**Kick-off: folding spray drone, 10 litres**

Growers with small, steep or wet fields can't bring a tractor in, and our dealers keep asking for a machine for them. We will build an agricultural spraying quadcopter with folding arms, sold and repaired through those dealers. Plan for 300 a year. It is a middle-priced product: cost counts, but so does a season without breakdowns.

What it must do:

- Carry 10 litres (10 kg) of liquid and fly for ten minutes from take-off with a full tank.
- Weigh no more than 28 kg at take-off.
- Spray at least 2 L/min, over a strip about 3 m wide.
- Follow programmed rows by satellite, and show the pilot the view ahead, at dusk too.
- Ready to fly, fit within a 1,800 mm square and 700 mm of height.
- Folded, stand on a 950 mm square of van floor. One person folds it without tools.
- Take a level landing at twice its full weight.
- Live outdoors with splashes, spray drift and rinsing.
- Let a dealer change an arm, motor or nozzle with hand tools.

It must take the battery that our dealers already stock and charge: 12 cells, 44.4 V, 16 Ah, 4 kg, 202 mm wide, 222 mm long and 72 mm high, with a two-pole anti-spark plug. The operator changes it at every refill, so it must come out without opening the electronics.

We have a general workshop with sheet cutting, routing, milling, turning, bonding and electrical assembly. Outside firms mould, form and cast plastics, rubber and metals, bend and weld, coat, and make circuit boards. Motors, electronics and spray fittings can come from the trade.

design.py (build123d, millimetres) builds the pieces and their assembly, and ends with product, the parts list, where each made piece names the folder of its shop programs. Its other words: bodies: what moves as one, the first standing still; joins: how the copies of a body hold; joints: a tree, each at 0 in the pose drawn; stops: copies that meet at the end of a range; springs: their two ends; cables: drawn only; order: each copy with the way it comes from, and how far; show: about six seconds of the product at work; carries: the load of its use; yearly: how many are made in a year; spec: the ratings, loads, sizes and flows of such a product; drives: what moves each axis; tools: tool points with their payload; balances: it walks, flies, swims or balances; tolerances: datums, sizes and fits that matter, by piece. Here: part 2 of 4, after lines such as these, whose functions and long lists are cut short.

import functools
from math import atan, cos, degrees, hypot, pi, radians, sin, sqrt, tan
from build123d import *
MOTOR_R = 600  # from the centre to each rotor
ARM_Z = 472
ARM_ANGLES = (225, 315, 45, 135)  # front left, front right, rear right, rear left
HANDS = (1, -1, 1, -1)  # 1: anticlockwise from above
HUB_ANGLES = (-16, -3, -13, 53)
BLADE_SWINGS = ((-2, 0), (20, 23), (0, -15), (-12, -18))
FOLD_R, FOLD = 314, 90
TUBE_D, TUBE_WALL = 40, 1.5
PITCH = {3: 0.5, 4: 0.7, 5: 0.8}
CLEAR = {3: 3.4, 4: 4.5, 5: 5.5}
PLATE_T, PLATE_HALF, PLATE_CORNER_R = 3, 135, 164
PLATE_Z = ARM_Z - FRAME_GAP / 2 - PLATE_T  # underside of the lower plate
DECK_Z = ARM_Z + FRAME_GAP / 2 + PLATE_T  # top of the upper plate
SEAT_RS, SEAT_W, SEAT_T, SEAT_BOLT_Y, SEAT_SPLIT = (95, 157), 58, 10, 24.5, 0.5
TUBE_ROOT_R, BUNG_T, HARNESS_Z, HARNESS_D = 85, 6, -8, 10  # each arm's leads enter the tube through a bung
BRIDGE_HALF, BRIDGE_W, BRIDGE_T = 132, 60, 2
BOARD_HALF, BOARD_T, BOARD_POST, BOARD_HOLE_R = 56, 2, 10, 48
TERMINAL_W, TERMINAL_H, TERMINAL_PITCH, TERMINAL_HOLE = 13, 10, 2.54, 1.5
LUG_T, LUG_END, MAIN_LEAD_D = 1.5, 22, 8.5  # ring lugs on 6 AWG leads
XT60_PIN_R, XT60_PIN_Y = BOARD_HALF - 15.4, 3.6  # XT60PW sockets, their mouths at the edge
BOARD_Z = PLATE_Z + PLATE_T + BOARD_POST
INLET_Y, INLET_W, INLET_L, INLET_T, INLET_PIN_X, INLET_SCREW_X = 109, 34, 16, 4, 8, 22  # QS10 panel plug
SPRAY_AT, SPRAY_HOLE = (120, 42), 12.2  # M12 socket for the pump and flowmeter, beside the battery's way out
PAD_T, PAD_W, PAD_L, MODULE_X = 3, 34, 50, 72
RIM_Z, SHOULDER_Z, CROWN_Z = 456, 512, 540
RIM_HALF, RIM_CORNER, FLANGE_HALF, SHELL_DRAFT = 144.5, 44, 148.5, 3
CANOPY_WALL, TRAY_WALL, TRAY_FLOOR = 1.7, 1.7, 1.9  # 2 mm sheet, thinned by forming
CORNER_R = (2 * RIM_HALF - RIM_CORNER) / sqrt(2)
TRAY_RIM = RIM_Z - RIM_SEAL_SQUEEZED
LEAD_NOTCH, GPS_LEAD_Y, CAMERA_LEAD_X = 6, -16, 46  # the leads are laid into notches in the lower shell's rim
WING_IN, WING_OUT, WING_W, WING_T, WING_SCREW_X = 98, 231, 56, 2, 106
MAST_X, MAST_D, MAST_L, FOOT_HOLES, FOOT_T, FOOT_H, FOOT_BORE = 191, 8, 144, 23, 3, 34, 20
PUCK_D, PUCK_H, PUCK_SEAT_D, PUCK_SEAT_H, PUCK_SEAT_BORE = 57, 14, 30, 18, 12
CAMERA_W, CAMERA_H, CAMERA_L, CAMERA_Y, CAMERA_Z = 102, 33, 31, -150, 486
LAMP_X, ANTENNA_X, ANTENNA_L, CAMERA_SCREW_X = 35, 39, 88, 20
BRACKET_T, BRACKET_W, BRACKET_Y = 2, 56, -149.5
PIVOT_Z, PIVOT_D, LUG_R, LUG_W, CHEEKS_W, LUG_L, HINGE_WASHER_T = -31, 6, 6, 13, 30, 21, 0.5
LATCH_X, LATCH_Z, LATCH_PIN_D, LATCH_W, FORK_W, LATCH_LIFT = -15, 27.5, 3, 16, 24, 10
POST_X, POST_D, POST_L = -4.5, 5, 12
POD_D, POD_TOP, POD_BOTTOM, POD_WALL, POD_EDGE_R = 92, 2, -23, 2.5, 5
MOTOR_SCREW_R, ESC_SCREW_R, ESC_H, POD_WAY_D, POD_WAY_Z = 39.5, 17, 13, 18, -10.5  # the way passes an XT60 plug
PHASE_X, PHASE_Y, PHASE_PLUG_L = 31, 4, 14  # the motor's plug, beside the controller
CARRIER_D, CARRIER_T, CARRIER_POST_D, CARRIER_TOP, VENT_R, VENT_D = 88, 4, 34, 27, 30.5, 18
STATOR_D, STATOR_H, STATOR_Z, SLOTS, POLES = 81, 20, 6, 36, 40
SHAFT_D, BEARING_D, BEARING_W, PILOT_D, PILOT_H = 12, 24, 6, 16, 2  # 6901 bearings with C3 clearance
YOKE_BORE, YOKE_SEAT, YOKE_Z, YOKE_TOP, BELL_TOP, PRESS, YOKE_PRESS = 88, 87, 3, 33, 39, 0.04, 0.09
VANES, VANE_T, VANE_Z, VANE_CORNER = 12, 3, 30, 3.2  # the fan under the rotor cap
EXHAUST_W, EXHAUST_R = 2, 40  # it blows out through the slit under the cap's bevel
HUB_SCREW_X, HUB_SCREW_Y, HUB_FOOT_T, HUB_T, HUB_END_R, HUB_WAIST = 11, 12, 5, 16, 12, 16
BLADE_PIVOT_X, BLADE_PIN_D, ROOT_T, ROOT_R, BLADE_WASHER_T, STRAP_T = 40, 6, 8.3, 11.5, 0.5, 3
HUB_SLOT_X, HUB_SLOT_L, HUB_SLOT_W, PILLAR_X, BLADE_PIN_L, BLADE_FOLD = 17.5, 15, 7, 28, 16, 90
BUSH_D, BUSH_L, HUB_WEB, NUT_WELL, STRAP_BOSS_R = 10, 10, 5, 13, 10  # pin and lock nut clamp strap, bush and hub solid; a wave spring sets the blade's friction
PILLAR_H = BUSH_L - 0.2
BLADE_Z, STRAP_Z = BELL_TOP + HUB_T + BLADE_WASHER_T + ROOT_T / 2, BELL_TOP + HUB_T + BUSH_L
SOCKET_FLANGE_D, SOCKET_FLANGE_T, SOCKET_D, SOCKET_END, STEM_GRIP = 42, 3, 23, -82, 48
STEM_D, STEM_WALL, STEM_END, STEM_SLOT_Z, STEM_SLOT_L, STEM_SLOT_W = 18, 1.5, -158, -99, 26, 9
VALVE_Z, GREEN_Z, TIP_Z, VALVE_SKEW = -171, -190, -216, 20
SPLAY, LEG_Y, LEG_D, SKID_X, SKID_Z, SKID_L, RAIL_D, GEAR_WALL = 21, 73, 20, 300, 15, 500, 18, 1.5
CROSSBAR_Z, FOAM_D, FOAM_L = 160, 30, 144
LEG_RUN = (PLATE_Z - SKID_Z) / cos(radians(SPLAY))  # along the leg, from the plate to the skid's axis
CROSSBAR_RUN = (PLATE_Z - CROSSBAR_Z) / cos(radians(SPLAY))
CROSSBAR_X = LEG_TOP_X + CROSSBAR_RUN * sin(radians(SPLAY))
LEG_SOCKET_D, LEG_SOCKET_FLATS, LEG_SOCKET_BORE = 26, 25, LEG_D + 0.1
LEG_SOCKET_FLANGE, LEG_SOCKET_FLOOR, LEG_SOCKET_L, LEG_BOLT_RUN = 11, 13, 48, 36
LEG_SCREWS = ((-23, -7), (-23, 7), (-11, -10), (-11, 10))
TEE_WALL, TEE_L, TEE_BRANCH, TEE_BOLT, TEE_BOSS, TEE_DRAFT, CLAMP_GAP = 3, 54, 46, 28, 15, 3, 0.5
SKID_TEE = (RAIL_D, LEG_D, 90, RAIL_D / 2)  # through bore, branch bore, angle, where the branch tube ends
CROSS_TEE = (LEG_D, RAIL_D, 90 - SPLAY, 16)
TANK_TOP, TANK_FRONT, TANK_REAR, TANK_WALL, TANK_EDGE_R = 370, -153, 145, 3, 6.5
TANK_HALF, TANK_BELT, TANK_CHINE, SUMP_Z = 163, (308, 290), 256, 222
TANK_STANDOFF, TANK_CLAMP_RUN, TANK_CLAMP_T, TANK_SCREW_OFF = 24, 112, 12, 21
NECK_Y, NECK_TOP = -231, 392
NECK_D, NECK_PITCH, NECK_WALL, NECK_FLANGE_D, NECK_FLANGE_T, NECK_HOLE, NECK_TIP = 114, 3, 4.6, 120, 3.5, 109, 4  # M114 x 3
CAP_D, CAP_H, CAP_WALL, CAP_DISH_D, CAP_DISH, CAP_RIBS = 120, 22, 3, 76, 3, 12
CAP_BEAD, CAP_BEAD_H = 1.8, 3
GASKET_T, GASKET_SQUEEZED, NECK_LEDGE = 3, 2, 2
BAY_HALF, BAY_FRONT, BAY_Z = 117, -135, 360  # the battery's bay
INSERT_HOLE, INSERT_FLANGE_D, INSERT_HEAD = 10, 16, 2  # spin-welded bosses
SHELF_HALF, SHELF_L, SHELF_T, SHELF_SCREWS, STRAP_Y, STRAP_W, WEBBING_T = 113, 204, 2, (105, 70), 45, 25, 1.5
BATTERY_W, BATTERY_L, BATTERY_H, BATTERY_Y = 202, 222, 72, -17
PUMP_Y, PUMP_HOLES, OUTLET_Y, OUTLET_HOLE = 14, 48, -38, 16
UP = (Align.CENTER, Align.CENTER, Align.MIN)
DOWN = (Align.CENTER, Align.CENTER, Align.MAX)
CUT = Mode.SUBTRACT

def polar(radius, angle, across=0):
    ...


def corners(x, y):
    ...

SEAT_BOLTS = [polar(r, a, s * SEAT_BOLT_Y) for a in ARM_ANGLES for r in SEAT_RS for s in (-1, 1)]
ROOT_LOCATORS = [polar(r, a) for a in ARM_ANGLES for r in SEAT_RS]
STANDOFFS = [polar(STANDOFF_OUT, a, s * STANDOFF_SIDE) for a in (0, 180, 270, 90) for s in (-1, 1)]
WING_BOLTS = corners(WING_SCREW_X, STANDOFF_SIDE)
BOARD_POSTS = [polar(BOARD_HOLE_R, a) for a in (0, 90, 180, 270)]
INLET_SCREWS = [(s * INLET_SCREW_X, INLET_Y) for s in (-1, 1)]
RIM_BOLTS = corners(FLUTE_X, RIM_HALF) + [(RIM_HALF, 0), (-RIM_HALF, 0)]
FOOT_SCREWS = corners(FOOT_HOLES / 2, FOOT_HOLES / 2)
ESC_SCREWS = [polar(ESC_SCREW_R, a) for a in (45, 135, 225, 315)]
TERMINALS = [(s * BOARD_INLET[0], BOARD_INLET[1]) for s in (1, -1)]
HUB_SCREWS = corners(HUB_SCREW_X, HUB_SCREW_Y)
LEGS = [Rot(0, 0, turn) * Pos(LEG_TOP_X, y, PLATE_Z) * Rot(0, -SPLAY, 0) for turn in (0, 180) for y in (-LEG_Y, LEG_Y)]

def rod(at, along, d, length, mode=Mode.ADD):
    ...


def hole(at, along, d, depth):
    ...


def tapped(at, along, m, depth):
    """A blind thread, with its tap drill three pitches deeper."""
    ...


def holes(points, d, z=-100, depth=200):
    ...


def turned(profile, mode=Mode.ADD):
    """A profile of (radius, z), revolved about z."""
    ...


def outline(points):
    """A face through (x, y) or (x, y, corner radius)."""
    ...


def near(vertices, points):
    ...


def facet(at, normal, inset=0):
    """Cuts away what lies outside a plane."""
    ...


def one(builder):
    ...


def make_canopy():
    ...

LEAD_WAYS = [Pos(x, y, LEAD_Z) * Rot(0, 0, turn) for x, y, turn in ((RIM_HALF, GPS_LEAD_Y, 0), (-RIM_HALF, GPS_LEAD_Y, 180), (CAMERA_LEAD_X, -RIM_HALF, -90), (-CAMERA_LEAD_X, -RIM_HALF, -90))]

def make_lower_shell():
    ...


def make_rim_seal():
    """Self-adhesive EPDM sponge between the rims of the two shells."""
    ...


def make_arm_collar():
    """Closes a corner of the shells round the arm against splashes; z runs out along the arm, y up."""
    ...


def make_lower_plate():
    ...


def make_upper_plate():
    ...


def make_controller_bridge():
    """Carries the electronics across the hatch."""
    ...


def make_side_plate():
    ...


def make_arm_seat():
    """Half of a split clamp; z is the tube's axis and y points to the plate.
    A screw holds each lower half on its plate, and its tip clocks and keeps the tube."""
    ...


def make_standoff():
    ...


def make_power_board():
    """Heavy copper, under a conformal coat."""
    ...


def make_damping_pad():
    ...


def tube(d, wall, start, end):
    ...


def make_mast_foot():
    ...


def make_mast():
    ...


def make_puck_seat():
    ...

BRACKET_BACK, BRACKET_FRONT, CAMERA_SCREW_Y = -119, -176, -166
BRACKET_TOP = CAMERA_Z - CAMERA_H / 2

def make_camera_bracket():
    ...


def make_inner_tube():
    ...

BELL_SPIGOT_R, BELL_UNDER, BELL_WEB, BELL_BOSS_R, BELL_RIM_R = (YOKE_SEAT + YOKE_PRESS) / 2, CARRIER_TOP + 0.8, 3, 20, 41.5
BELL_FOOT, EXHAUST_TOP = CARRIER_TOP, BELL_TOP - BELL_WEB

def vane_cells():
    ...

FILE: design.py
def make_rotor_cap():
    """Its vanes draw air up through the pod and the stator. With yoke, magnets and shaft on, the bell is balanced to G6.3 with epoxy putty between the vanes."""
    r, lip = POD_D / 2, EXHAUST_TOP - EXHAUST_W
    with BuildPart() as cap:
        turned([(SHAFT_D / 2, BELL_FOOT), (7.8, BELL_FOOT), (7.8, BELL_UNDER), (BELL_BOSS_R, BELL_UNDER), (BELL_BOSS_R, VANE_Z), (BELL_RIM_R, VANE_Z), (BELL_RIM_R, BELL_UNDER),
                (BELL_SPIGOT_R - 0.3, BELL_UNDER), (BELL_SPIGOT_R, BELL_UNDER + 0.3), (BELL_SPIGOT_R, YOKE_TOP), (r, YOKE_TOP), (r, lip), (EXHAUST_R, lip), (EXHAUST_R, EXHAUST_TOP), (r, EXHAUST_TOP),
                (r, BELL_TOP - 2.5), (r - 3.5, BELL_TOP), (SHAFT_D / 2 + 0.5, BELL_TOP), (SHAFT_D / 2, BELL_TOP - 0.5)])
        extrude(Pos(0, 0, VANE_Z) * vane_cells(), amount=EXHAUST_TOP - VANE_Z, dir=(0, 0, 1), mode=CUT)
        holes(HUB_SCREWS, 3)
    return cap.part


YOKE_INSIDE = [(YOKE_BORE / 2 + 0.3, YOKE_Z), (YOKE_BORE / 2, YOKE_Z + 0.3), (YOKE_BORE / 2, STATOR_Z + STATOR_H), (YOKE_SEAT / 2, STATOR_Z + STATOR_H),
               (YOKE_SEAT / 2, YOKE_TOP - 0.3), (YOKE_SEAT / 2 + 0.3, YOKE_TOP)]


def make_rotor_yoke():
    """The magnets stop on the shoulder in its bore."""
    r = POD_D / 2
    with BuildPart() as yoke:
        turned([*YOKE_INSIDE, (r - 0.3, YOKE_TOP), (r, YOKE_TOP - 0.3), (r, YOKE_Z + 0.3), (r - 0.3, YOKE_Z)])
    return yoke.part


def dog_bone(z, thickness, boss=0):
    with BuildSketch(Plane.XY.offset(z)) as plan:
        Rectangle(2 * BLADE_PIVOT_X, HUB_WAIST)
        with Locations((BLADE_PIVOT_X, 0), (-BLADE_PIVOT_X, 0)):
            Circle(HUB_END_R)
        fillet(near(plan.vertices(), corners(BLADE_PIVOT_X - sqrt(HUB_END_R ** 2 - HUB_WAIST ** 2 / 4), HUB_WAIST / 2)), 6)
        if boss:
            Circle(boss)
            fillet(near(plan.vertices(), corners(sqrt(boss ** 2 - HUB_WAIST ** 2 / 4), HUB_WAIST / 2)), 6)
    extrude(plan.sketch, amount=thickness)


def hub_slots():
    with BuildSketch() as slots:
        with Locations((HUB_SLOT_X, 0), (-HUB_SLOT_X, 0)):
            SlotOverall(HUB_SLOT_L, HUB_SLOT_W)
    extrude(slots.sketch, amount=30, mode=CUT)


BLADE_PIVOTS = [(BLADE_PIVOT_X, 0), (-BLADE_PIVOT_X, 0)]


def make_propeller_hub():
    x, y, w = HUB_SCREW_X + 4.5, HUB_SCREW_Y + 4.5, HUB_WAIST / 2
    with BuildPart() as hub:
        dog_bone(0, HUB_T)
        side = [(x + 6, w), (x, w, 4.2), (x, y, 4), (-x, y, 4), (-x, w, 4.2), (-x - 6, w)]
        extrude(outline(side + [(-p[0], -p[1], *p[2:]) for p in side]), amount=HUB_FOOT_T)
        with Locations((0, 0, HUB_T)):
            Box(2 * PILLAR_X, HUB_WAIST, PILLAR_H, align=UP)
        hub_slots()
        hole((0, 0, 0), (0, 0, 1), PILOT_D, PILOT_H + 0.5)
        holes(HUB_SCREWS, CLEAR[3])
        holes(BLADE_PIVOTS, BLADE_PIN_D + 0.05)
        holes(BLADE_PIVOTS, NUT_WELL, 0, HUB_T - HUB_WEB)
    return one(hub)


def make_hub_strap():
    with BuildPart() as strap:
        dog_bone(0, STRAP_T, STRAP_BOSS_R)
        hub_slots()
        holes(BLADE_PIVOTS, BLADE_PIN_D + 0.05)
        holes([(0, 0)], 6)
    return strap.part


# ---------------------------------------------------------------- Nozzle stem
STEM_SOCKET_OUTSIDE = [(SOCKET_D / 2 - 0.5, SOCKET_END), (SOCKET_D / 2, SOCKET_END + 0.5), (SOCKET_D / 2, POD_BOTTOM - SOCKET_FLANGE_T - 1), (SOCKET_D / 2 + 1, POD_BOTTOM - SOCKET_FLANGE_T),
                       (SOCKET_FLANGE_D / 2, POD_BOTTOM - SOCKET_FLANGE_T), (SOCKET_FLANGE_D / 2, POD_BOTTOM)]


def make_stem_socket():
    with BuildPart() as socket:
        turned([(0, SOCKET_END), *STEM_SOCKET_OUTSIDE, (0, POD_BOTTOM)])
        hole((0, 0, SOCKET_END), (0, 0, 1), STEM_D + 0.1, STEM_GRIP)
        hole((0, 0, POD_BOTTOM), (0, 0, -1), STEM_D - 2 * STEM_WALL, 20)
        holes(ESC_SCREWS, CLEAR[3])
    return socket.part


def make_nozzle_stem():
    with BuildPart() as stem:
        tube(STEM_D, STEM_WALL, STEM_END, SOCKET_END + STEM_GRIP)
        with BuildSketch(Plane.YZ):
            with Locations((0, STEM_SLOT_Z)):
                SlotOverall(STEM_SLOT_L, STEM_SLOT_W, rotation=90)
        extrude(amount=-STEM_D, mode=CUT)
    return stem.part


# ---------------------------------------------------------------- Landing gear
def make_leg_socket():
    """z runs up the leg."""
    s, c, r = sin(radians(SPLAY)), cos(radians(SPLAY)), LEG_SOCKET_D / 2
    with BuildPart() as socket:
        with BuildSketch(Plane.XY.offset(-LEG_SOCKET_FLANGE)):
            add(outline([(-29, -12, 4), (-14, -15.5, 8), (r + 1, -15.5, r), (r + 1, 15.5, r), (-14, 15.5, 8), (-29, 12, 4)]))
        extrude(amount=25)
        with BuildSketch(Plane.XY.offset(-LEG_SOCKET_L)):  # the barrel, with flats for the bolt and its nut
            Circle(r)
            Rectangle(2 * LEG_SOCKET_D, LEG_SOCKET_FLATS, mode=Mode.INTERSECT)
        extrude(amount=LEG_SOCKET_L - LEG_SOCKET_FLANGE)
        facet((0, 0, 0), (s, 0, c))
        hole((0, 0, -LEG_SOCKET_L), (0, 0, 1), LEG_SOCKET_BORE, LEG_SOCKET_L - LEG_SOCKET_FLOOR)
        hole((0, -20, -LEG_BOLT_RUN), (0, 1, 0), CLEAR[3], 40)
        for x, y in LEG_SCREWS:
            tapped((x * c, y, -x * s), (-s, 0, -c), 4, 8)
    return one(socket)


LEG_HOLES = [(-LEG_BOLT_RUN, (0, 1, 0)), (-CROSSBAR_RUN, (0, 1, 0)), (TEE_BOLT - LEG_RUN, (1, 0, 0))]
SKID_HOLES = [(s * LEG_Y, (1, 0, 0)) for s in (-1, 1)]
CROSSBAR_HOLES = [(s * (CROSSBAR_X - TEE_BOLT), (0, 1, 0)) for s in (-1, 1)]
LEG_ENDS, CROSSBAR_HALF = (SKID_TEE[3] - LEG_RUN, -LEG_SOCKET_FLOOR), CROSSBAR_X - CROSS_TEE[3] - 0.3


def gear_tube(d, start, end, cross_holes):
    with BuildPart() as rail:
        tube(d, GEAR_WALL, start, end)
        for z, along in cross_holes:
            hole(Vector(0, 0, z) - Vector(along) * d, along, CLEAR[3], 2 * d)
    return rail.part


def make_leg():
    return gear_tube(LEG_D, *LEG_ENDS, LEG_HOLES)


def make_skid():
    return gear_tube(RAIL_D, -SKID_L / 2, SKID_L / 2, SKID_HOLES)


def make_crossbar():
    return gear_tube(RAIL_D, -CROSSBAR_HALF, CROSSBAR_HALF, CROSSBAR_HOLES)


FOAM_WALL = (FOAM_D - RAIL_D + 0.6) / 2


def make_skid_sleeve():
    with BuildPart() as sleeve:
        tube(FOAM_D, FOAM_WALL, 0, FOAM_L)
    return sleeve.part


def tee_clamp(sizes, side):
    """Half of a split tee. The through tube lies along x and the branch in the xy plane; side is 1 for the half above that plane and -1 for the one below."""
    through, branch, angle, _ = sizes
    way, lean = Vector(*polar(1, angle), 0), Vector(0, 0, side * tan(radians(TEE_DRAFT)))
    with BuildPart() as half:
        rod((-TEE_L / 2, 0, 0), (1, 0, 0), through + 2 * TEE_WALL + 0.4, TEE_L)
        rod((0, 0, 0), way, branch + 2 * TEE_WALL - 0.6, TEE_BRANCH - 10)
        with Locations(Plane(way * (TEE_BRANCH - 12), z_dir=way)):
            Cone(branch / 2 + 2, branch / 2 + 4.2, 2.5, align=UP)
        rod(way * (TEE_BRANCH - 9.5), way, branch + 8.4, 9.5)
        for at in (Vector(0, 0, 0), way * TEE_BOLT):
            with Locations(Plane(at, z_dir=(0, 0, side))):
                Cone(4.5, 4, TEE_BOSS, align=UP)
            hole(at, (0, 0, side), CLEAR[3], TEE_BOSS)
        hole((-TEE_L, 0, 0), (1, 0, 0), through, 2 * TEE_L)
        hole((0, 0, 0), way, branch, 2 * TEE_BRANCH)
        facet((0, 0, side * CLAMP_GAP / 2), (0, 0, -side))
        facet(way * TEE_BRANCH, way + lean)
        for s in (-1, 1):
            with Locations(Plane((s * TEE_L / 2, 0, 0), x_dir=(0, 1, 0), z_dir=Vector(s, 0, 0) + lean)):
                Box(through + 8, 40, 2, align=UP, mode=CUT)
    return one(half)


def make_skid_clamp():
    return tee_clamp(SKID_TEE, 1)


def make_left_clamp():
    return tee_clamp(CROSS_TEE, 1)


def make_right_clamp():
    return tee_clamp(CROSS_TEE, -1)


TANK_FOOT_X, TANK_FOOT_T, TANK_EAR_X, TANK_EAR_Y, TANK_SLIT = INSERT_HEAD - TANK_STANDOFF, 4, 18.5, 6, 3.4


def make_tank_bracket():
    """Its screw is tightened to 0.8 N m; more would crush the leg."""
    x, foot, end = TANK_FOOT_X, TANK_FOOT_X + TANK_FOOT_T, TANK_SCREW_OFF + 7
    with BuildPart() as bracket:
        with BuildSketch(Plane.XY.offset(-TANK_CLAMP_T / 2)) as plan:
            Circle(LEG_D / 2 + 3.5)
            add(outline([(x, -6, 2), (0, -6), (0, 6), (foot, 6, 2), (foot, end, 1.5), (x, end, 1.5)]))
            add(outline([(0, -TANK_EAR_Y), (TANK_EAR_X + 5, -TANK_EAR_Y, 1.5), (TANK_EAR_X + 5, TANK_EAR_Y, 1.5), (0, TANK_EAR_Y)]))
            fillet(near(plan.vertices(), [(-12, -6), (-12, 6), (12, -TANK_EAR_Y), (12, TANK_EAR_Y)]), 2)
            Circle(LEG_D / 2, mode=CUT)
            Rectangle(30, TANK_SLIT, align=(Align.MIN, Align.CENTER), mode=CUT)
        extrude(amount=TANK_CLAMP_T)
        hole((x, TANK_SCREW_OFF, 0), (1, 0, 0), CLEAR[5], TANK_FOOT_T)
        hole((TANK_EAR_X, 0, 0), (0, -1, 0), CLEAR[4], TANK_EAR_Y)
        hole((TANK_EAR_X, 0, 0), (0, 1, 0), 4, TANK_EAR_Y)
    return one(bracket)


# ---------------------------------------------------------------- Filler cap and battery plate
CAP_VENT_Y, CAP_VENT_D, CAP_FOOT = -45.5, 3, CAP_WALL - CAP_H
NECK_H, NECK_ROOT_R, CAP_BORE_R = NECK_TOP - TANK_TOP, NECK_D / 2 - 0.63 * NECK_PITCH, NECK_D / 2 - 0.54 * NECK_PITCH
NECK_THREAD, CAP_THREAD = (NECK_H - NECK_TIP, NECK_FLANGE_T + 5), (CAP_FOOT + 4, -5.5)
NECK_OUTSIDE = [(NECK_ROOT_R, NECK_H), (NECK_ROOT_R, NECK_THREAD[0]), (NECK_D / 2, NECK_THREAD[0]), (NECK_D / 2, NECK_FLANGE_T)]


def neck_ring(outside):
    r, bore = NECK_FLANGE_D / 2, NECK_D / 2 - NECK_WALL
    with BuildPart() as neck:
        turned([(NECK_HOLE / 2 - 0.2, -TANK_WALL), (NECK_HOLE / 2 - 0.1, 0), (r - 0.1, 0), (r, NECK_FLANGE_T / 2), (r - 0.1, NECK_FLANGE_T), *outside[::-1], (bore, NECK_H),
                (bore - 0.3, 0), (bore - 0.3 - NECK_LEDGE, 0), (bore - 0.4 - NECK_LEDGE, -TANK_WALL)])
    return neck.part


def make_filler_neck():
    """Spin-welded to the tank, with a ledge for the strainer."""
    return neck_ring(NECK_OUTSIDE)


def cap_room(wall):
    """What the cap encloses; z = 0 is the face that presses the gasket."""
    r, dish = NECK_D / 2, CAP_DISH_D / 2
    with BuildPart(mode=Mode.PRIVATE) as room:
        turned([(0, -CAP_DISH), (dish, -CAP_DISH), (dish + 4, 0), *wall, (r + 0.3, CAP_THREAD[0]), (r + 0.4, CAP_FOOT), (0, CAP_FOOT)])
    return room.part


def cap_shell(room):
    r, dish = CAP_D / 2, CAP_DISH_D / 2
    with BuildPart() as cap:
        with BuildSketch(Plane.XZ):
            add(outline([(0, CAP_FOOT), (r + CAP_BEAD, CAP_FOOT), (r + CAP_BEAD - 0.1, CAP_FOOT + CAP_BEAD_H, 1), (r - 0.1, CAP_FOOT + CAP_BEAD_H + 0.5), (r - 0.7, CAP_WALL, 6),
                         (dish + 2.5, CAP_WALL, 4), (dish - 1.5, CAP_WALL - CAP_DISH, 2), (0, CAP_WALL - CAP_DISH)]))
        revolve(axis=Axis.Z)
        with Locations((0, 0, CAP_FOOT)):
            with PolarLocations(r - 0.5, CAP_RIBS, 180 / CAP_RIBS):
                Cone(1.9, 1.1, 14, align=UP)
        add(room, mode=CUT)
        holes([(0, CAP_VENT_Y)], CAP_VENT_D)
    return one(cap)


def make_filler_cap():
    return cap_shell(cap_room([(CAP_BORE_R, 0), (CAP_BORE_R, CAP_THREAD[1]), (NECK_D / 2, CAP_THREAD[1]), (NECK_D / 2, CAP_THREAD[0])]))


GASKET_D, GASKET_BORE = 112, 98


def make_cap_gasket():
    """Closed-cell EPDM sponge, which a hand on the cap squeezes by a third."""
    with BuildPart() as gasket:
        tube(GASKET_D, (GASKET_D - GASKET_BORE) / 2, 0, GASKET_T)
    return gasket.part


STRAP_SLOTS = corners(BATTERY_W / 2 + WEBBING_T / 2, STRAP_Y)
SHELF_VENTS = [(s * 46, 32 * (row - 2)) for s in (-1, 1) for row in range(5)]


def make_battery_plate():
    with BuildPart() as plate:
        with BuildSketch() as plan:
            RectangleRounded(BATTERY_W - 16, SHELF_L, 20)
            RectangleRounded(2 * SHELF_HALF, 2 * SHELF_SCREWS[1] + 14, 6)
            fillet(near(plan.vertices(), corners(BATTERY_W / 2 - 8, SHELF_SCREWS[1] + 7)), 3)
            with Locations(*STRAP_SLOTS):
                SlotOverall(STRAP_W + 6, 5, rotation=90, mode=CUT)
            for x, y in SHELF_VENTS:
                with Locations((x, y)):
                    SlotOverall(76, 16, rotation=25 if x > 0 else -25, mode=CUT)
        extrude(amount=SHELF_T)
        holes(corners(*SHELF_SCREWS), CLEAR[5])
    return plate.part


# ---------------------------------------------------------------- Bought: fasteners
HEADS = {"ISO4762": {3: (5.5, 3), 4: (7, 4), 5: (8.5, 5)}, "ISO7380": {3: (5.7, 1.65), 4: (7.6, 2.2), 5: (9.5, 2.75)}}
NUTS = {3: (5.5, 2.4, 4), 4: (7, 3.2, 5), 5: (8, 4.7, 6)}


def hex_socket(z, across, depth):
    with BuildSketch(Plane.XY.offset(z)) as key:
        RegularPolygon(across / 2, 6, major_radius=False)
    extrude(key.sketch, amount=-depth, mode=CUT)


@functools.cache
def make_screw(name):
    kind, size = name.split(" M")
    m, length = map(int, size.split("x"))
    d, k = HEADS[kind][m]
    crown = [(d / 2, k - 0.3), (d / 2 - 0.3, k)] if kind == "ISO4762" else [(d / 2, 0.15 * k), (0.42 * d, 0.55 * k), (0.27 * d, k)]
    with BuildPart() as screw:
        turned([(0, -length), (m / 2 - 0.35, -length), (m / 2, 0.35 - length), (m / 2, 0), (d / 2, 0), *crown, (0, k)])
        hex_socket(k, 0.8 * m if kind == "ISO4762" else 0.6 * m, 0.55 * k)
    return screw.part


SHAFT_SCREW_L, SHAFT_SCREW_FLANGE_D, SHAFT_SCREW_FLANGE_T = 8, 11.8, 1


def make_shaft_screw():
    """ISO 7380-2, tightened to 3 N m. Its flange backs the washer out to the bearing's inner ring."""
    with BuildPart() as screw:
        add(make_screw(f"ISO7380 M5x{SHAFT_SCREW_L}"))
        Cylinder(SHAFT_SCREW_FLANGE_D / 2, SHAFT_SCREW_FLANGE_T, align=UP)
    return screw.part


@functools.cache
def make_lock_nut(m):
    across, body, height = NUTS[m]
    with BuildPart() as nut:
        hexagon(across, body)
        rod((0, 0, 0), (0, 0, 1), across - 0.4, height)
        holes([(0, 0)], m)
    return nut.part


@functools.cache
def make_ring(bore, d, t):
    """Washers and the rings of bearings."""
    with BuildPart() as ring:
        tube(d, (d - bore) / 2, 0, t)
    return ring.part


def make_shoulder_screw(d, length, m, thread, head, high):
    """z = 0 is the head's underside; a neck of three pitches lies under the shoulder."""
    neck, start = 0.385 * m, -length - 3 * PITCH[m]
    with BuildPart() as screw:
        turned([(0, -length - thread), (m / 2, -length - thread), (m / 2, start), (neck, start), (neck, -length), (d / 2 - 0.01, -length), (d / 2 - 0.01, 0),
                (head / 2, 0), (head / 2, high - 0.4), (head / 2 - 0.4, high), (0, high)])
        hex_socket(high, 3, high / 2)
    return screw.part


def make_blade_pin():
    with BuildPart() as pin:
        add(make_shoulder_screw(*BLADE_PIN))
        with Locations((0, 6, 1), (0, -6, 1)):  # spanner flats
            Box(14, 4, 3, align=UP, mode=CUT)
    return pin.part


def make_latch_pin():
    with BuildPart() as pin:
        Cylinder(LATCH_PIN_D / 2, FORK_W, align=UP)
        chamfer(pin.edges().filter_by(GeomType.CIRCLE), 0.3)
    return pin.part


def make_board_post():
    with BuildPart() as post:
        with BuildSketch():
            RegularPolygon(2.75, 6, major_radius=False)
            Circle(1.5, mode=CUT)
        extrude(amount=BOARD_POST)
    return post.part


def make_tank_insert():
    """A blind boss whose flange is spin-welded to the tank. Its stainless thread is drawn as one with it"""
    r, flange = INSERT_HOLE / 2, INSERT_FLANGE_D / 2
    with BuildPart() as insert:
        turned([(0, -13), (r - 0.4, -13), (r, -TANK_WALL), (r, 0), (flange, 0), (flange, INSERT_HEAD), (2.5, INSERT_HEAD), (2.5, -11), (0, -11)])
    return insert.part


def make_skid_plug():
    """Its ribs are drawn as they lie in the tube; free, they are 1 mm larger."""
    r = RAIL_D / 2 - GEAR_WALL + 0.02
    ribs = [point for z in (-12, -8, -4) for point in ((r - 1, z), (r, z + 1), (r, z + 2), (r - 1, z + 2))]
    with BuildPart() as plug:
        turned([(r - 2.5, -12), *ribs, (r - 1, 0), (RAIL_D / 2 + 1, 0), (RAIL_D / 2 + 1, 2), (RAIL_D / 2 - 1, 4), (0, 4), (0, 1), (r - 2.5, 1)])
    return plug.part


SPRAY_SOCKET_H, SPRAY_THREAD, SPRAY_PLUG_L = 16, 10, 26


def hexagon(across, height):
    with BuildSketch() as plan:
        RegularPolygon(across / 2, 6, major_radius=False)
    extrude(plan.sketch, amount=height)


def make_spray_socket():
    """M12 x 1, fitted from inside with its leads on."""
    with BuildPart() as socket:
        hexagon(15, 5)
        turned([(0, -SPRAY_THREAD), (6, -SPRAY_THREAD), (6, 5), (6.5, 5), (6.5, SPRAY_SOCKET_H), (0, SPRAY_SOCKET_H)])
        hole((0, 0, -SPRAY_THREAD), (0, 0, 1), 8, 9)
    return socket.part


def make_spray_nut():
    with BuildPart() as nut:
        hexagon(17, 4)
        holes([(0, 0)], 12)
    return nut.part


def make_spray_plug():
    """Ends the leads of pump and flowmeter."""
    end = -SPRAY_THREAD - SPRAY_PLUG_L
    with BuildPart() as plug:
        turned([(0, end), (5, end), (7.5, end + 8), (7.5, -SPRAY_THREAD), (4.01, -SPRAY_THREAD), (4.01, 8 - SPRAY_THREAD), (0, 8 - SPRAY_THREAD)])
    return plug.part


def make_lead_grommet():
    """Slit to go over its lead. Its lips straddle the wall, and the rim seal shuts it in its notch."""
    with BuildPart() as grommet:
        with Locations((-1, 0, 0)):
            Box(5, LEAD_NOTCH + 0.3, LEAD_NOTCH)
        for x, width in ((-2.8, LEAD_NOTCH + 4), (0.5, LEAD_NOTCH)):
            with Locations((x, 0, LEAD_NOTCH / 2)):
                Box(1.6, width, LEAD_NOTCH + 2, align=DOWN)
        hole((-4, 0, 0), (1, 0, 0), 3.2, 8)
    return grommet.part


def make_tube_bung():
    """Keeps what gets in at the hinge or the pod out of the body."""
    with BuildPart() as bung:
        with BuildSketch():
            Circle(TUBE_D / 2 - TUBE_WALL + 1.4)
            with Locations((0, HARNESS_Z)):
                Circle(HARNESS_D / 2 - 0.5, mode=CUT)
                Rectangle(0.4, TUBE_D / 2, align=(Align.CENTER, Align.MAX), mode=CUT)
        extrude(amount=BUNG_T)
    return bung.part


HOSE_D, HOSE_BORE, HOSE_DROP = 8, 5.5, TUBE_D / 2 + 7
MAST_LEAD_Y, MAST_TIE_Z = -MAST_D / 2 - 2.5, 512


def make_mast_tie():
    with BuildPart() as tie:
        with BuildSketch():
            Circle(MAST_D / 2 + 1)
            with Locations((MAST_D / 2 + 2.5, 0)):
                Rectangle(4.5, 4.5)
            with Locations((0, MAST_LEAD_Y)):
                Circle(2.6)
                Circle(1.6, mode=CUT)
            Circle(MAST_D / 2, mode=CUT)
        extrude(amount=2.5)
    return tie.part


def make_hose_tie():
    with BuildPart() as tie:
        with BuildSketch():
            Circle(TUBE_D / 2 + 1.2)
            with Locations((0, -HOSE_DROP)):
                Circle(HOSE_D / 2 + 2.2)
                Circle(HOSE_D / 2 + 0.6, mode=CUT)
            Circle(TUBE_D / 2, mode=CUT)
        extrude(amount=3.6)
    return tie.part


SHELF_Z = BAY_Z + INSERT_HEAD
BATTERY_Z = SHELF_Z + SHELF_T


def make_battery_strap():
    with BuildPart() as strap:
        with BuildSketch(Plane.XZ):
            with Locations((0, (BATTERY_Z + BATTERY_H + SHELF_Z) / 2)):
                RectangleRounded(BATTERY_W + 2 * WEBBING_T, BATTERY_H + SHELF_T + 2 * WEBBING_T, WEBBING_T + 0.5)
                RectangleRounded(BATTERY_W, BATTERY_H + SHELF_T, 0.5, mode=CUT)
        extrude(amount=STRAP_W / 2, both=True)
        with Locations((-BATTERY_W / 2 - WEBBING_T, 0, BATTERY_Z + BATTERY_H - 20)):  # the buckle, at the side
            Box(3, STRAP_W + 6, 14, align=(Align.MAX, Align.CENTER, Align.CENTER))
    return strap.part


# ---------------------------------------------------------------- Bought: motors and electrics
def make_stator():
    with BuildPart() as stator:
        with BuildSketch(Plane.XY.offset(STATOR_Z)):
            Circle(28)
            with PolarLocations(STATOR_D / 4, SLOTS):
                Rectangle(STATOR_D / 2, 4.6)
            Circle(STATOR_D / 2, mode=Mode.INTERSECT)
            Circle(CARRIER_POST_D / 2 + 0.02, mode=CUT)
            with PolarLocations(22.5, 8):  # air ways
                SlotOverall(13, 5, rotation=90, mode=CUT)
        extrude(amount=STATOR_H)
    return stator.part


def make_winding():
    """The wire in the slots, and its end turns over the stator's teeth."""
    with BuildPart() as winding:
        with BuildSketch(Plane.XZ):
            with Locations((33.8, STATOR_Z + STATOR_H / 2)):
                RectangleRounded(10.4, STATOR_H + 6, 2.5)
        revolve(axis=Axis.Z)
        add(make_stator(), mode=CUT)
    return one(winding)


def make_magnet_ring():
    with BuildPart() as magnets:
        with BuildSketch(Plane.XY.offset(STATOR_Z)):
            Circle(YOKE_BORE / 2 - 0.03)
            Circle(STATOR_D / 2 + 0.5, mode=CUT)
            with PolarLocations(STATOR_D / 2 + 1, POLES):
                Rectangle(4, 1, mode=CUT)
        extrude(amount=STATOR_H)
    return magnets.part

def case(length, width, height, corner=4, edge=1):
    with BuildSketch() as plan:
        RectangleRounded(length, width, corner)
    block = extrude(plan.sketch, amount=height)
    chamfer(block.edges().group_by(Axis.Z)[-1], edge)


PHASE_PINS = [polar(3, angle) for angle in (90, 210, 330)]


def make_speed_controller():
    with BuildPart() as esc:
        case(48, 58, ESC_H, 9)
        holes(ESC_SCREWS, 3, 0, 7)
        with Locations((PHASE_X - 1, PHASE_Y, 0)):  # the socket for the motor
            Box(15, 12, ESC_H, align=(Align.CENTER, Align.MIN, Align.MIN))
        for x, z in PHASE_PINS:
            hole((PHASE_X + x, PHASE_Y, ESC_H / 2 + z), (0, 1, 0), 3.5, 7)
    return esc.part


def make_phase_plug():
    """MT60, keyed by its flat."""
    with BuildPart() as plug:
        rod((PHASE_X, PHASE_Y, ESC_H / 2), (0, -1, 0), 12.4, PHASE_PLUG_L)
        facet((0, 0, 1.5), (0, 0, -1))
        for x, z in PHASE_PINS:
            rod((PHASE_X + x, PHASE_Y, ESC_H / 2 + z), (0, 1, 0), 3.52, 6)
    return plug.part


def make_pod_lamp():
    with BuildPart() as lamp:
        Cylinder(10, 9, align=DOWN)
        fillet(lamp.edges().sort_by(Axis.Z)[0], 4)
    return lamp.part


def make_module(length, width, height):
    """A cased unit with a keyed socket at each end."""
    with BuildPart() as module:
        case(length, width, height)
        with Locations((0, width / 2, height / 2), (0, -width / 2, height / 2)):
            Box(length - 12, 2, 5, mode=CUT)
    return module.part


POWER_SOCKET_R, POWER_SOCKET_L, POWER_PLUG_L, XT60_W, XT60_H = 39, 17, 14, 16, 8.4


def make_power_socket():
    """XT60PW, lying on the board with its mouth toward +x."""
    with BuildPart() as socket:
        Box(POWER_SOCKET_L, XT60_W, XT60_H, align=(Align.MIN, Align.CENTER, Align.MIN))
        for s in (-1, 1):
            hole((POWER_SOCKET_L, s * XT60_PIN_Y, XT60_H / 2), (-1, 0, 0), 3.6, 8)
    return socket.part


def make_power_plug():
    """XT60."""
    with BuildPart() as plug:
        with Locations((POWER_SOCKET_L, 0, 0)):
            Box(POWER_PLUG_L, XT60_W, XT60_H, align=(Align.MIN, Align.CENTER, Align.MIN))
        chamfer(plug.edges().filter_by(Axis.X).group_by(Axis.Y)[0], 2)
        for s in (-1, 1):
            rod((POWER_SOCKET_L, s * XT60_PIN_Y, XT60_H / 2), (-1, 0, 0), 3.62, 7)
    return plug.part


def make_power_terminal():
    """Its 24 pins are soldered into the board, and are left out here"""
    with BuildPart() as terminal:
        Box(TERMINAL_W, TERMINAL_W, TERMINAL_H, align=UP)
        hole((0, 0, TERMINAL_H), (0, 0, -1), 5, TERMINAL_H - 1)
    return terminal.part


def make_battery_lug():
    """The barrel points along +y."""
    with BuildPart() as lug:
        with BuildSketch():
            Circle(5.5)
            Rectangle(7, LUG_END - 8, align=(Align.CENTER, Align.MIN))
            Circle(2.65, mode=CUT)
        extrude(amount=LUG_T)
        rod((0, LUG_END, MAIN_LEAD_D / 2), (0, -1, 0), MAIN_LEAD_D - 0.2, 12)
    return lug.part


INLET_H, BATTERY_PLUG_L, CONTACT_D = 34, 26, 10


def make_battery_inlet():
    """QS10 panel plug, whose leads leave at a right angle."""
    with BuildPart() as inlet:
        with BuildSketch():
            RectangleRounded(2 * INLET_SCREW_X + 9, INLET_L + 3, 3)
        extrude(amount=-INLET_T)
        with BuildSketch():
            RectangleRounded(INLET_W, INLET_L, 2.5)
        extrude(amount=INLET_H)
        for s in (-1, 1):
            hole((s * INLET_SCREW_X, 0, 0), (0, 0, -1), 3, INLET_T)
            hole((s * INLET_PIN_X, 0, -INLET_T), (0, 0, 1), CONTACT_D, 14)
    return inlet.part


def make_battery_plug():
    """QS10-S."""
    with BuildPart() as plug:
        with BuildSketch(Plane.XY.offset(-INLET_T)):
            RectangleRounded(INLET_W, INLET_L, 2.5)
        extrude(amount=-BATTERY_PLUG_L)
        for s in (-1, 1):
            rod((s * INLET_PIN_X, 0, -INLET_T), (0, 0, 1), CONTACT_D + 0.02, 13)
    return plug.part


def make_battery():
    with BuildPart() as pack:
        with BuildSketch():
            RectangleRounded(BATTERY_W - 12, BATTERY_L - 12, 24)
        extrude(amount=42, taper=-4)
        fillet(pack.edges().group_by(Axis.Z)[0], 1)
        for z, inset, high in ((42, 1.5, 8), (50, 0, BATTERY_H - 50)):
            with BuildSketch(Plane.XY.offset(z)):
                RectangleRounded(BATTERY_W - 2 * inset, BATTERY_L - 2 * inset, 30 - inset)
            extrude(amount=high)
        fillet(pack.edges().group_by(Axis.Z)[-1], 3)
    return pack.part


def make_gps_puck():
    r = PUCK_D / 2
    with BuildPart() as puck:
        with BuildSketch(Plane.XZ):
            add(outline([(0, 0), (r - 2, 0, 2), (r, 6, 2), (r - 1, PUCK_H - 2, 3.5), (r - 8, PUCK_H, 8), (0, PUCK_H)]))
        revolve(axis=Axis.Z)
        rod((0, -r + 8, 6), (0, -1, 0), 8, 11)
    return puck.part


def make_camera():
    """Looks along z, with y up."""
    with BuildPart() as camera:
        with BuildSketch():
            SlotOverall(CAMERA_W, CAMERA_H)
        extrude(amount=CAMERA_L)
        fillet(camera.edges().group_by(Axis.Z)[-1], 2)
        top = CAMERA_H / 2
        extrude(Pos(0, 0, 2) * outline([(-25, top - 1), (25, top - 1), (21, top + 4, 1), (-21, top + 4, 1)]), amount=CAMERA_L - 5)
        with BuildSketch(Plane.XY.offset(CAMERA_L)):
            SlotOverall(CAMERA_W - 8, CAMERA_H - 10)
        extrude(amount=-1, mode=CUT)
        rod((0, 0, CAMERA_L - 1), (0, 0, 1), 19, 11)
        hole((0, 0, CAMERA_L + 10), (0, 0, -1), 12, 1.5)
        for s in (-1, 1):
            hole((s * LAMP_X, 0, CAMERA_L), (0, 0, -1), 18, 6)
            rod((s * ANTENNA_X, -top, 18), (0, 1, 0), 10, 4)
            hole((s * ANTENNA_X, -top, 18), (0, 1, 0), 6.35, 6)
            hole((s * CAMERA_SCREW_X, -top, CAMERA_Y - CAMERA_SCREW_Y), (0, 1, 0), 3, 8)
    return one(camera)


def make_camera_lamp():
    with BuildPart() as lamp:
        Cylinder(9, 6, align=DOWN)
        fillet(lamp.edges().sort_by(Axis.Z)[-1], 1.5)
    return lamp.part


def make_antenna():
    """SMA thread, 1/4-36."""
    with BuildPart() as antenna:
        Cylinder(4.2, ANTENNA_L, align=DOWN)
        fillet(antenna.edges().sort_by(Axis.Z)[0], 3.5)
        Cylinder(6.35 / 2, 5, align=UP)
    return antenna.part


# ---------------------------------------------------------------- Bought: spray system
NOZZLE_EAR_Y, NOZZLE_EAR_Z = 14, STEM_END + 11


def make_nozzle_body():
    """The anti-drip valve points along +x. The hose is gripped by the collet of a push-in port inside the stem."""
    with BuildPart() as body:
        turned([(0, GREEN_Z - 10), (9, GREEN_Z - 10), (9, GREEN_Z + 4), (7.5, GREEN_Z + 5), (7.5, STEM_END - 5), (11, STEM_END - 2), (11, STEM_END + 16), (STEM_D / 2, STEM_END + 16),
                (STEM_D / 2, STEM_END), (6.8, STEM_END), (6.8, STEM_END + 17), (HOSE_D / 2, STEM_END + 17), (HOSE_D / 2, STEM_END + 2), (0, STEM_END + 2)])
        with Locations((0, NOZZLE_EAR_Y - 0.5, NOZZLE_EAR_Z)):
            Box(9, 8, 9)
            Box(1.5, 12, 18, mode=CUT)
        hole((0, NOZZLE_EAR_Y, NOZZLE_EAR_Z), (1, 0, 0), CLEAR[3], 4.5)
        hole((0, NOZZLE_EAR_Y, NOZZLE_EAR_Z), (-1, 0, 0), 3, 4.5)
        rod((0, 0, VALVE_Z), (1, 0, 0), 17, 16)
        with Locations(Plane((0, 0, VALVE_Z), x_dir=(0, 1, 0), z_dir=(1, 0, 0))):
            with Locations((0, 0, 14)):
                Cylinder(13.5, 15, align=UP)
                Box(38, 3, 15, align=UP)
                Box(3, 32, 15, align=UP)
            with Locations((0, 0, 29)):
                Cone(13.5, 10, 3, align=UP)
            with Locations((0, 0, 32)):
                Cone(8, 7, 12, align=UP)
        holes([(0, 0)], 4, GREEN_Z - 10, 80)
    return one(body)


def make_nozzle_cap():
    with BuildPart() as cap:
        with BuildSketch(Plane.XZ):
            add(outline([(9, GREEN_Z), (13.5, GREEN_Z, 1), (13.5, GREEN_Z - 15, 10), (8, TIP_Z + 2), (5, TIP_Z + 2), (5, GREEN_Z - 10), (9, GREEN_Z - 10)]))
        revolve(axis=Axis.Z)
        for s in (-1, 1):
            extrude(Plane.YZ * outline([(s * 11, GREEN_Z - 1), (s * 15, GREEN_Z - 1), (s * 21, GREEN_Z - 14, 2), (s * 18, TIP_Z + 6, 1), (s * 8, TIP_Z + 4)]), amount=1.3, both=True)
        with Locations((0, 0, GREEN_Z)):
            with PolarLocations(10.3, 12, 15):
                Box(2.8, 2.4, 8, mode=CUT)
    return one(cap)


def make_nozzle_tip():
    with BuildPart() as tip:
        turned([(0.5, TIP_Z), (4, TIP_Z), (5, TIP_Z + 2), (5, GREEN_Z - 10), (2, GREEN_Z - 10), (2, TIP_Z + 3), (0.5, TIP_Z + 2)])
        with Locations((0, 0, TIP_Z)):
            Box(12, 1.2, 2, mode=CUT)
    return tip.part


# Push-in fittings: each port is (start, way, length)
UNION_PORTS = [((0, 0, 0), (0, 0, s), 15) for s in (-1, 1)]
Y_PORTS = [((0, 0, 0), (0, 0, -1), 18), ((0, -7, 0), (0, 0, 1), 18), ((0, 7, 0), (0, 0, 1), 18)]
TEE_PORTS = [((0, 0, 0), (0, s, 0), 20) for s in (-1, 1)]


def make_fitting(ports, stem=0):
    with BuildPart() as fitting:
        with BuildSketch(Plane.XY.offset(-4)):
            SlotOverall(11.1 + 2 * max(p[0][1] for p in ports), 11, rotation=90)
        extrude(amount=8)
        if stem:
            rod((0, 0, 0), (1, 0, 0), HOSE_D + 0.02, stem)
        for at, way, length in ports:
            rod(at, way, 10, 4)
            rod(Vector(at) + Vector(way) * 3, way, 13.6, length - 3)
        for at, way, length in ports:
            hole(at, way, HOSE_D, length)
            if at[1]:  # the cross way to a branch of the Y
                hole((0, 0, 0), at, HOSE_BORE, abs(at[1]))
        if stem:
            hole((0, 0, 0), (1, 0, 0), HOSE_BORE, stem)
    return one(fitting)


def make_release_collar():
    """The blue collar of a push-in port."""
    with BuildPart() as collar:
        turned([(HOSE_D / 2, 0), (5.5, 0), (5.5, 1), (6.5, 1), (6.5, 3.5), (HOSE_D / 2, 3.5)])
    return collar.part


OUTLET_Z, PUMP_Z, PUMP_PORT_Z, PUMP_PORT_X, METER_L = SUMP_Z - 18, SUMP_Z - INSERT_HEAD, 152, 42, 44


def make_tank_outlet():
    """An elbow whose flange is welded into the sump."""
    with BuildPart() as outlet:
        turned([(0, OUTLET_Z - 9), (9, OUTLET_Z - 9), (9, SUMP_Z - 4), (14, SUMP_Z - 4), (14, SUMP_Z), (OUTLET_HOLE / 2 + 0.02, SUMP_Z), (OUTLET_HOLE / 2 + 0.02, SUMP_Z + 5), (0, SUMP_Z + 5)])
        rod((0, 0, OUTLET_Z), (1, 0, 0), 17, 24)
        hole((0, 0, OUTLET_Z - 5), (0, 0, 1), 10, 40)
        hole((0, 0, OUTLET_Z), (1, 0, 0), 12.2, 24)
    return one(outlet)


def make_strainer():
    """Stands on the neck's ledge, and the cap's gasket keeps it down. The mesh is left out"""
    r, top = NECK_D / 2 - NECK_WALL - 0.7, NECK_H - 0.5
    with BuildPart() as strainer:
        turned([(0, -33), (r - 14, -33), (r - 2.3, 0), (r, 0), (r, top), (r - 1, top), (r - 1, 1), (r - 3, 1), (r - 14.7, -32), (0, -32)])
        holes([(0, 0)] + [polar(23, a) for a in range(0, 360, 60)], 18, -34, 2.5)
    return one(strainer)


def make_vent_valve():
    """A duckbill that lets air in and no liquid out."""
    r = CAP_VENT_D / 2 + 0.2
    with BuildPart() as valve:
        turned([(1, CAP_WALL), (r, CAP_WALL), (r, 0), (3, 0), (3, -1), (2, -1), (0.8, -7), (0.2, -7), (1, -1)])
    return valve.part


def make_pump():
    with BuildPart() as pump:
        with BuildSketch(Plane.XY.offset(PUMP_Z)):
            RectangleRounded(PUMP_HOLES + 12, PUMP_HOLES + 12, 6)
        extrude(amount=-4)
        turned([(0, PUMP_PORT_Z - 14), (24, PUMP_PORT_Z - 14), (28, PUMP_PORT_Z - 10), (28, PUMP_PORT_Z + 18), (25, PUMP_PORT_Z + 21), (25, PUMP_Z - 4), (0, PUMP_Z - 4)])
        rod((-PUMP_PORT_X, 0, PUMP_PORT_Z), (1, 0, 0), 17, 2 * PUMP_PORT_X)
        rod((0, 0, PUMP_PORT_Z), (0, 1, 0), 16, 40)  # the bypass valve
        hole((PUMP_PORT_X, 0, PUMP_PORT_Z), (-1, 0, 0), 12.2, 14)
        hole((-PUMP_PORT_X, 0, PUMP_PORT_Z), (1, 0, 0), HOSE_D, 2 * PUMP_PORT_X)
        hole((0, 0, PUMP_Z - 34), (0, 0, 1), 42, 26)
        hole((0, 0, PUMP_Z - 52), (0, 0, 1), 6.06, 47)
        holes(corners(PUMP_HOLES / 2, PUMP_HOLES / 2), CLEAR[5], PUMP_Z - 4, 4)
    return one(pump)


def make_pump_rotor():
    with BuildPart() as rotor:
        rod((0, 0, PUMP_Z - 33.9), (0, 0, 1), 41, 25.8)
        rod((0, 0, PUMP_Z - 52), (0, 0, 1), 6, 46.9)
    return rotor.part


def make_flowmeter():
    """Its stem points along +x into the pump."""
    with BuildPart() as meter:
        rod((0, 0, 0), (-1, 0, 0), 15, METER_L)
        rod((0, 0, 0), (1, 0, 0), HOSE_D + 0.02, 12)
        rod((-METER_L / 2, 0, -11), (0, 0, 1), 32, 24)
        hole((12, 0, 0), (-1, 0, 0), HOSE_BORE, METER_L + 12)
        hole((-METER_L, 0, 0), (1, 0, 0), HOSE_D, 14)
    return one(meter)


# ---------------------------------------------------------------- Places
def each(places, *steps):
    """Every step at every place."""
    return [place * step for place in places for step in steps]


def spots(points, z, flip=False):
    return [Pos(x, y, z) * Rot(180 * flip, 0, 0) for x, y in points]


ALONG_X = Plane.YZ.location  # z out along the arm, y up
ARMS = [Pos(0, 0, ARM_Z) * Rot(0, 0, angle) for angle in ARM_ANGLES]
HINGES = each(ARMS, Pos(FOLD_R, 0, 0))
PODS = each(ARMS, Pos(MOTOR_R, 0, 0))
ROTORS = [pod * Rot(0, 0, hub - arm) for pod, hub, arm in zip(PODS, HUB_ANGLES, ARM_ANGLES)]
BLADE_PINS = each(ROTORS, *[Rot(0, 0, turn) * Pos(BLADE_PIVOT_X, 0, BLADE_Z) for turn in (0, 180)])
BLADES = [pin * Rot(0, 0, swing) for pin, swing in zip(BLADE_PINS, sum(BLADE_SWINGS, ()))]
NOZZLES = [pod * Rot(0, 0, -hand * VALVE_SKEW) for pod, hand in zip(PODS, HANDS)]
NOZZLE_CAPS = [pod * Rot(0, 0, -angle) for pod, angle in zip(PODS, ARM_ANGLES)]
UNIONS = each(PODS, Pos(-58, 0, -66) * Rot(0, 100, 0))
WINGS = [Rot(0, 0, turn) * Pos(0, 0, PLATE_Z - WING_T) for turn in (0, 180)]
MASTS = [Pos(s * MAST_X, 0, PLATE_Z) for s in (1, -1)]
MAST_TOP = FOOT_H - FOOT_BORE + MAST_L
PUCK_Z = MAST_TOP - PUCK_SEAT_BORE + PUCK_SEAT_H
CAMERA = Pos(0, CAMERA_Y, CAMERA_Z) * Plane.XZ.location
MODULES = [Pos(x, 0, DECK_Z + BRIDGE_T) for x in (0, -MODULE_X, MODULE_X)]
POWER_SOCKETS = [Pos(0, 0, BOARD_Z + BOARD_T) * Rot(0, 0, angle) * Pos(POWER_SOCKET_R, 0, 0) for angle in ARM_ANGLES]
LUGS = spots(TERMINALS, BOARD_Z + BOARD_T + TERMINAL_H)
SPRAY = Pos(*SPRAY_AT, PLATE_Z + PLATE_T)
BLADE_NUTS = each(BLADE_PINS, Pos(0, 0, BELL_TOP + HUB_T - HUB_WEB - BLADE_Z) * Rot(180, 0, 0))
SKIDS = [Rot(0, 0, turn) * Pos(SKID_X, 0, SKID_Z) * Rot(0, -SPLAY, 0) * Rot(90, 0, 0) for turn in (0, 180)]
SKID_ENDS = each(SKIDS, Pos(0, 0, SKID_L / 2), Rot(180, 0, 0) * Pos(0, 0, SKID_L / 2))
SKID_TEES = each(LEGS, Plane((0, 0, -LEG_RUN), x_dir=(0, 1, 0), z_dir=(1, 0, 0)).location)
CROSS_TEES = each(LEGS, Plane((0, 0, -CROSSBAR_RUN), x_dir=(0, 0, 1), z_dir=(0, -1, 0)).location)
TEE_BOLTS = [place * Pos(*at, 0) for places, sizes in ((SKID_TEES, SKID_TEE), (CROSS_TEES, CROSS_TEE)) for place in places for at in ((0, 0), polar(TEE_BOLT, sizes[2]))]
LEG_BOLTS = [leg * Pos(0, 0, -LEG_BOLT_RUN) * Rot(90 - 180 * (k % 2), 0, 0) for k, leg in enumerate(LEGS)]
CAP_Z = NECK_TOP + GASKET_SQUEEZED
METER = Pos(-PUMP_PORT_X, PUMP_Y, PUMP_PORT_Z)
HOSE_TEE = METER * Pos(-METER_L - 8, 0, 0)
Y_PIECES = [Pos(s * 172, -106, 252) * Rot(0, s * 22, 0) * Rot(0, 0, 90) for s in (-1, 1)]
SIDE_UNIONS = [Pos(s * 178, 18, 316) * Rot(-50, 0, 0) for s in (-1, 1)]
FITTINGS = ((UNIONS + SIDE_UNIONS, UNION_PORTS), (Y_PIECES, Y_PORTS), ([HOSE_TEE], TEE_PORTS))
PORTS = [place * Plane(Vector(at) + Vector(way) * length, z_dir=way).location for places, ports in FITTINGS for place in places for at, way, length in ports]

# Stainless. Those without a lock nut are set with medium thread lock, which is kept off the plastics.
SCREWS = {"Seat bolt": "ISO4762 M4x60", "Frame screw": "ISO7380 M3x10", "Post screw": "ISO7380 M3x8", "Board screw": "ISO7380 M3x6", "Inlet screw": "ISO7380 M3x6",
          "Side plate bolt": "ISO7380 M3x10", "Foot bolt": "ISO4762 M3x10", "Rim bolt": "ISO7380 M3x10", "Camera screw": "ISO7380 M3x8", "Socket screw": "ISO7380 M4x10",
          "Ear screw": "ISO4762 M3x12", "Hinge locator": "ISO4762 M3x6", "Pod locator": "ISO7380 M3x6", "Pod clamp screw": "ISO4762 M3x12", "Motor screw": "ISO4762 M3x25",
          "Controller screw": "ISO4762 M3x10", "Hub screw": "ISO4762 M3x10", "Leg bolt": "ISO4762 M3x30", "Tee bolt": "ISO4762 M3x35",
          "Nozzle screw": "ISO4762 M3x10", "Bracket screw": "ISO4762 M4x12", "Tank screw": "ISO7380 M5x12", "Battery plate screw": "ISO7380 M5x12", "Pump screw": "ISO7380 M5x12",
          "Root locator": "ISO7380 M3x10", "Terminal screw": "ISO7380 M5x8"}
LOCK_NUTS = {"Seat nut": 4, "Side plate nut": 3, "Foot nut": 3, "Rim nut": 3, "Pivot nut": 5, "Blade nut": 5, "Leg nut": 3, "Tee nut": 3}
BLADE_PIN = (BLADE_PIN_D, BLADE_PIN_L, 5, 9.5, 12, 3)
HINGE_PIN = (PIVOT_D, CHEEKS_W, 5, 9.5, 10, 4.5)
LATCH_POST = (POST_D, POST_L, 4, 8, 9, 3)


def copies(piece, places):
    return [place * piece for place in places]


def screws(name, places):
    return copies(make_screw(SCREWS[name]), places)


def nuts(name, places):
    return copies(make_lock_nut(LOCK_NUTS[name]), places)


if __name__ == "__main__":
    assembly = Compound(children=[
        Pos(0, 0, PLATE_Z) * make_lower_plate(),  # Lower plate-1
        Pos(0, 0, DECK_Z - PLATE_T) * make_upper_plate(),  # Upper plate-1
        Pos(0, 0, 0) * make_lower_shell(),  # Lower shell-1
        Pos(0, 0, 0) * make_canopy(),  # Canopy-1
        *screws("Rim bolt", spots(RIM_BOLTS, RIM_Z + CANOPY_WALL)),  # Rim bolt
        *nuts("Rim nut", spots(RIM_BOLTS, TRAY_RIM - TRAY_WALL, True)),  # Rim nut
        *copies(make_rim_seal(), [Rot(0, 0, turn) * Pos(RIM_HALF, 0, TRAY_RIM) for turn in (0, 90, 180, 270)]),  # Rim seal
        *copies(make_lead_grommet(), LEAD_WAYS),  # Lead grommet
        *copies(make_arm_seat(), each(ARMS, *[Pos(r, 0, 0) * ALONG_X * Rot(0, 0, 180) for r in SEAT_RS])),  # Arm seat
        *copies(make_arm_seat(), each(ARMS, *[Pos(r, 0, 0) * ALONG_X for r in SEAT_RS])),  # Arm seat
        *screws("Root locator", spots(ROOT_LOCATORS, PLATE_Z, True)),  # Root locator
        *screws("Seat bolt", spots(SEAT_BOLTS, PLATE_Z, True)),  # Seat bolt
        *nuts("Seat nut", spots(SEAT_BOLTS, DECK_Z)),  # Seat nut
        *copies(make_standoff(), spots(STANDOFFS, PLATE_Z + PLATE_T)),  # Standoff
        *screws("Frame screw", spots(STANDOFFS[:4], PLATE_Z - WING_T, True) + spots(STANDOFFS[4:6], PLATE_Z - BRACKET_T, True) + spots(STANDOFFS[6:], PLATE_Z - TRAY_FLOOR, True)),  # Frame screw
        Pos(0, 0, DECK_Z) * make_controller_bridge(),  # Controller bridge-1
        *screws("Frame screw", spots(STANDOFFS[:4], DECK_Z + BRIDGE_T) + spots(STANDOFFS[4:], DECK_Z)),  # Frame screw
        *copies(make_board_post(), spots(BOARD_POSTS, PLATE_Z + PLATE_T)),  # Board post
        *screws("Post screw", spots(BOARD_POSTS, PLATE_Z - TRAY_FLOOR, True)),  # Post screw
        Pos(0, 0, BOARD_Z) * make_power_board(),  # Power board-1
        *screws("Board screw", spots(BOARD_POSTS, BOARD_Z + BOARD_T)),  # Board screw
        *copies(make_power_socket(), POWER_SOCKETS),  # Power socket
        *copies(make_power_plug(), POWER_SOCKETS),  # Power plug
        *copies(make_power_terminal(), spots(TERMINALS, BOARD_Z + BOARD_T)),  # Power terminal
        *copies(make_battery_lug(), LUGS),  # Battery lug
        *screws("Terminal screw", each(LUGS, Pos(0, 0, LUG_T))),  # Terminal screw
        Pos(0, INLET_Y, PLATE_Z) * make_battery_inlet(),  # Battery inlet-1
        *screws("Inlet screw", spots(INLET_SCREWS, PLATE_Z + PLATE_T)),  # Inlet screw
        Pos(0, INLET_Y, PLATE_Z) * make_battery_plug(),  # Battery plug-1
        SPRAY * make_spray_socket(),  # Spray socket-1
        Pos(*SPRAY_AT, PLATE_Z) * Rot(180, 0, 0) * make_spray_nut(),  # Spray socket nut-1
        SPRAY * make_spray_plug(),  # Spray plug-1
        *copies(make_damping_pad(), MODULES),  # Damping pad
        MODULES[0] * Pos(0, 0, PAD_T) * make_module(48, 72, 16),  # Flight controller-1
        MODULES[1] * Pos(0, 0, PAD_T) * make_module(36, 54, 14),  # Power module-1
        MODULES[2] * Pos(0, 0, PAD_T) * make_module(38, 52, 13),  # Receiver-1
        *copies(make_side_plate(), WINGS),  # Side plate
        *screws("Side plate bolt", spots(WING_BOLTS, PLATE_Z - WING_T, True)),  # Side plate bolt
        *nuts("Side plate nut", spots(WING_BOLTS, PLATE_Z + PLATE_T)),  # Side plate nut
        *copies(make_mast_foot(), MASTS),  # Mast foot
        *screws("Foot bolt", each(MASTS, *spots(FOOT_SCREWS, FOOT_T))),  # Foot bolt
        *nuts("Foot nut", each(MASTS, *spots(FOOT_SCREWS, -WING_T, True))),  # Foot nut
        *copies(make_mast(), each(MASTS, Pos(0, 0, FOOT_H - FOOT_BORE))),  # Mast
        *copies(make_mast_tie(), [Pos(MAST_X, 0, MAST_TIE_Z), Pos(-MAST_X, 0, MAST_TIE_Z + 2.5) * Rot(0, 180, 0)]),  # Mast tie
        *copies(make_puck_seat(), each(MASTS, Pos(0, 0, PUCK_Z - PUCK_SEAT_H))),  # Puck seat
        *copies(make_gps_puck(), each(MASTS, Pos(0, 0, PUCK_Z))),  # GPS puck
        Pos(0, 0, 0) * make_camera_bracket(),  # Camera bracket-1
        CAMERA * make_camera(),  # Camera-1
        *copies(make_camera_lamp(), each([CAMERA], *[Pos(s * LAMP_X, 0, CAMERA_L) for s in (-1, 1)])),  # Camera lamp
        *screws("Camera screw", spots([(s * CAMERA_SCREW_X, CAMERA_SCREW_Y) for s in (-1, 1)], BRACKET_TOP - BRACKET_T, True)),  # Camera screw
        *copies(make_antenna(), spots([(s * ANTENNA_X, CAMERA_Y - 18) for s in (-1, 1)], BRACKET_TOP)),  # Antenna
        *copies(make_inner_tube(), each(ARMS, ALONG_X)),  # Inner tube
        *copies(make_tube_bung(), each(ARMS, Pos(TUBE_ROOT_R, 0, 0) * ALONG_X)),  # Tube bung
        *copies(make_arm_collar(), each(ARMS, Pos(CORNER_R, 0, 0) * ALONG_X)),  # Arm collar
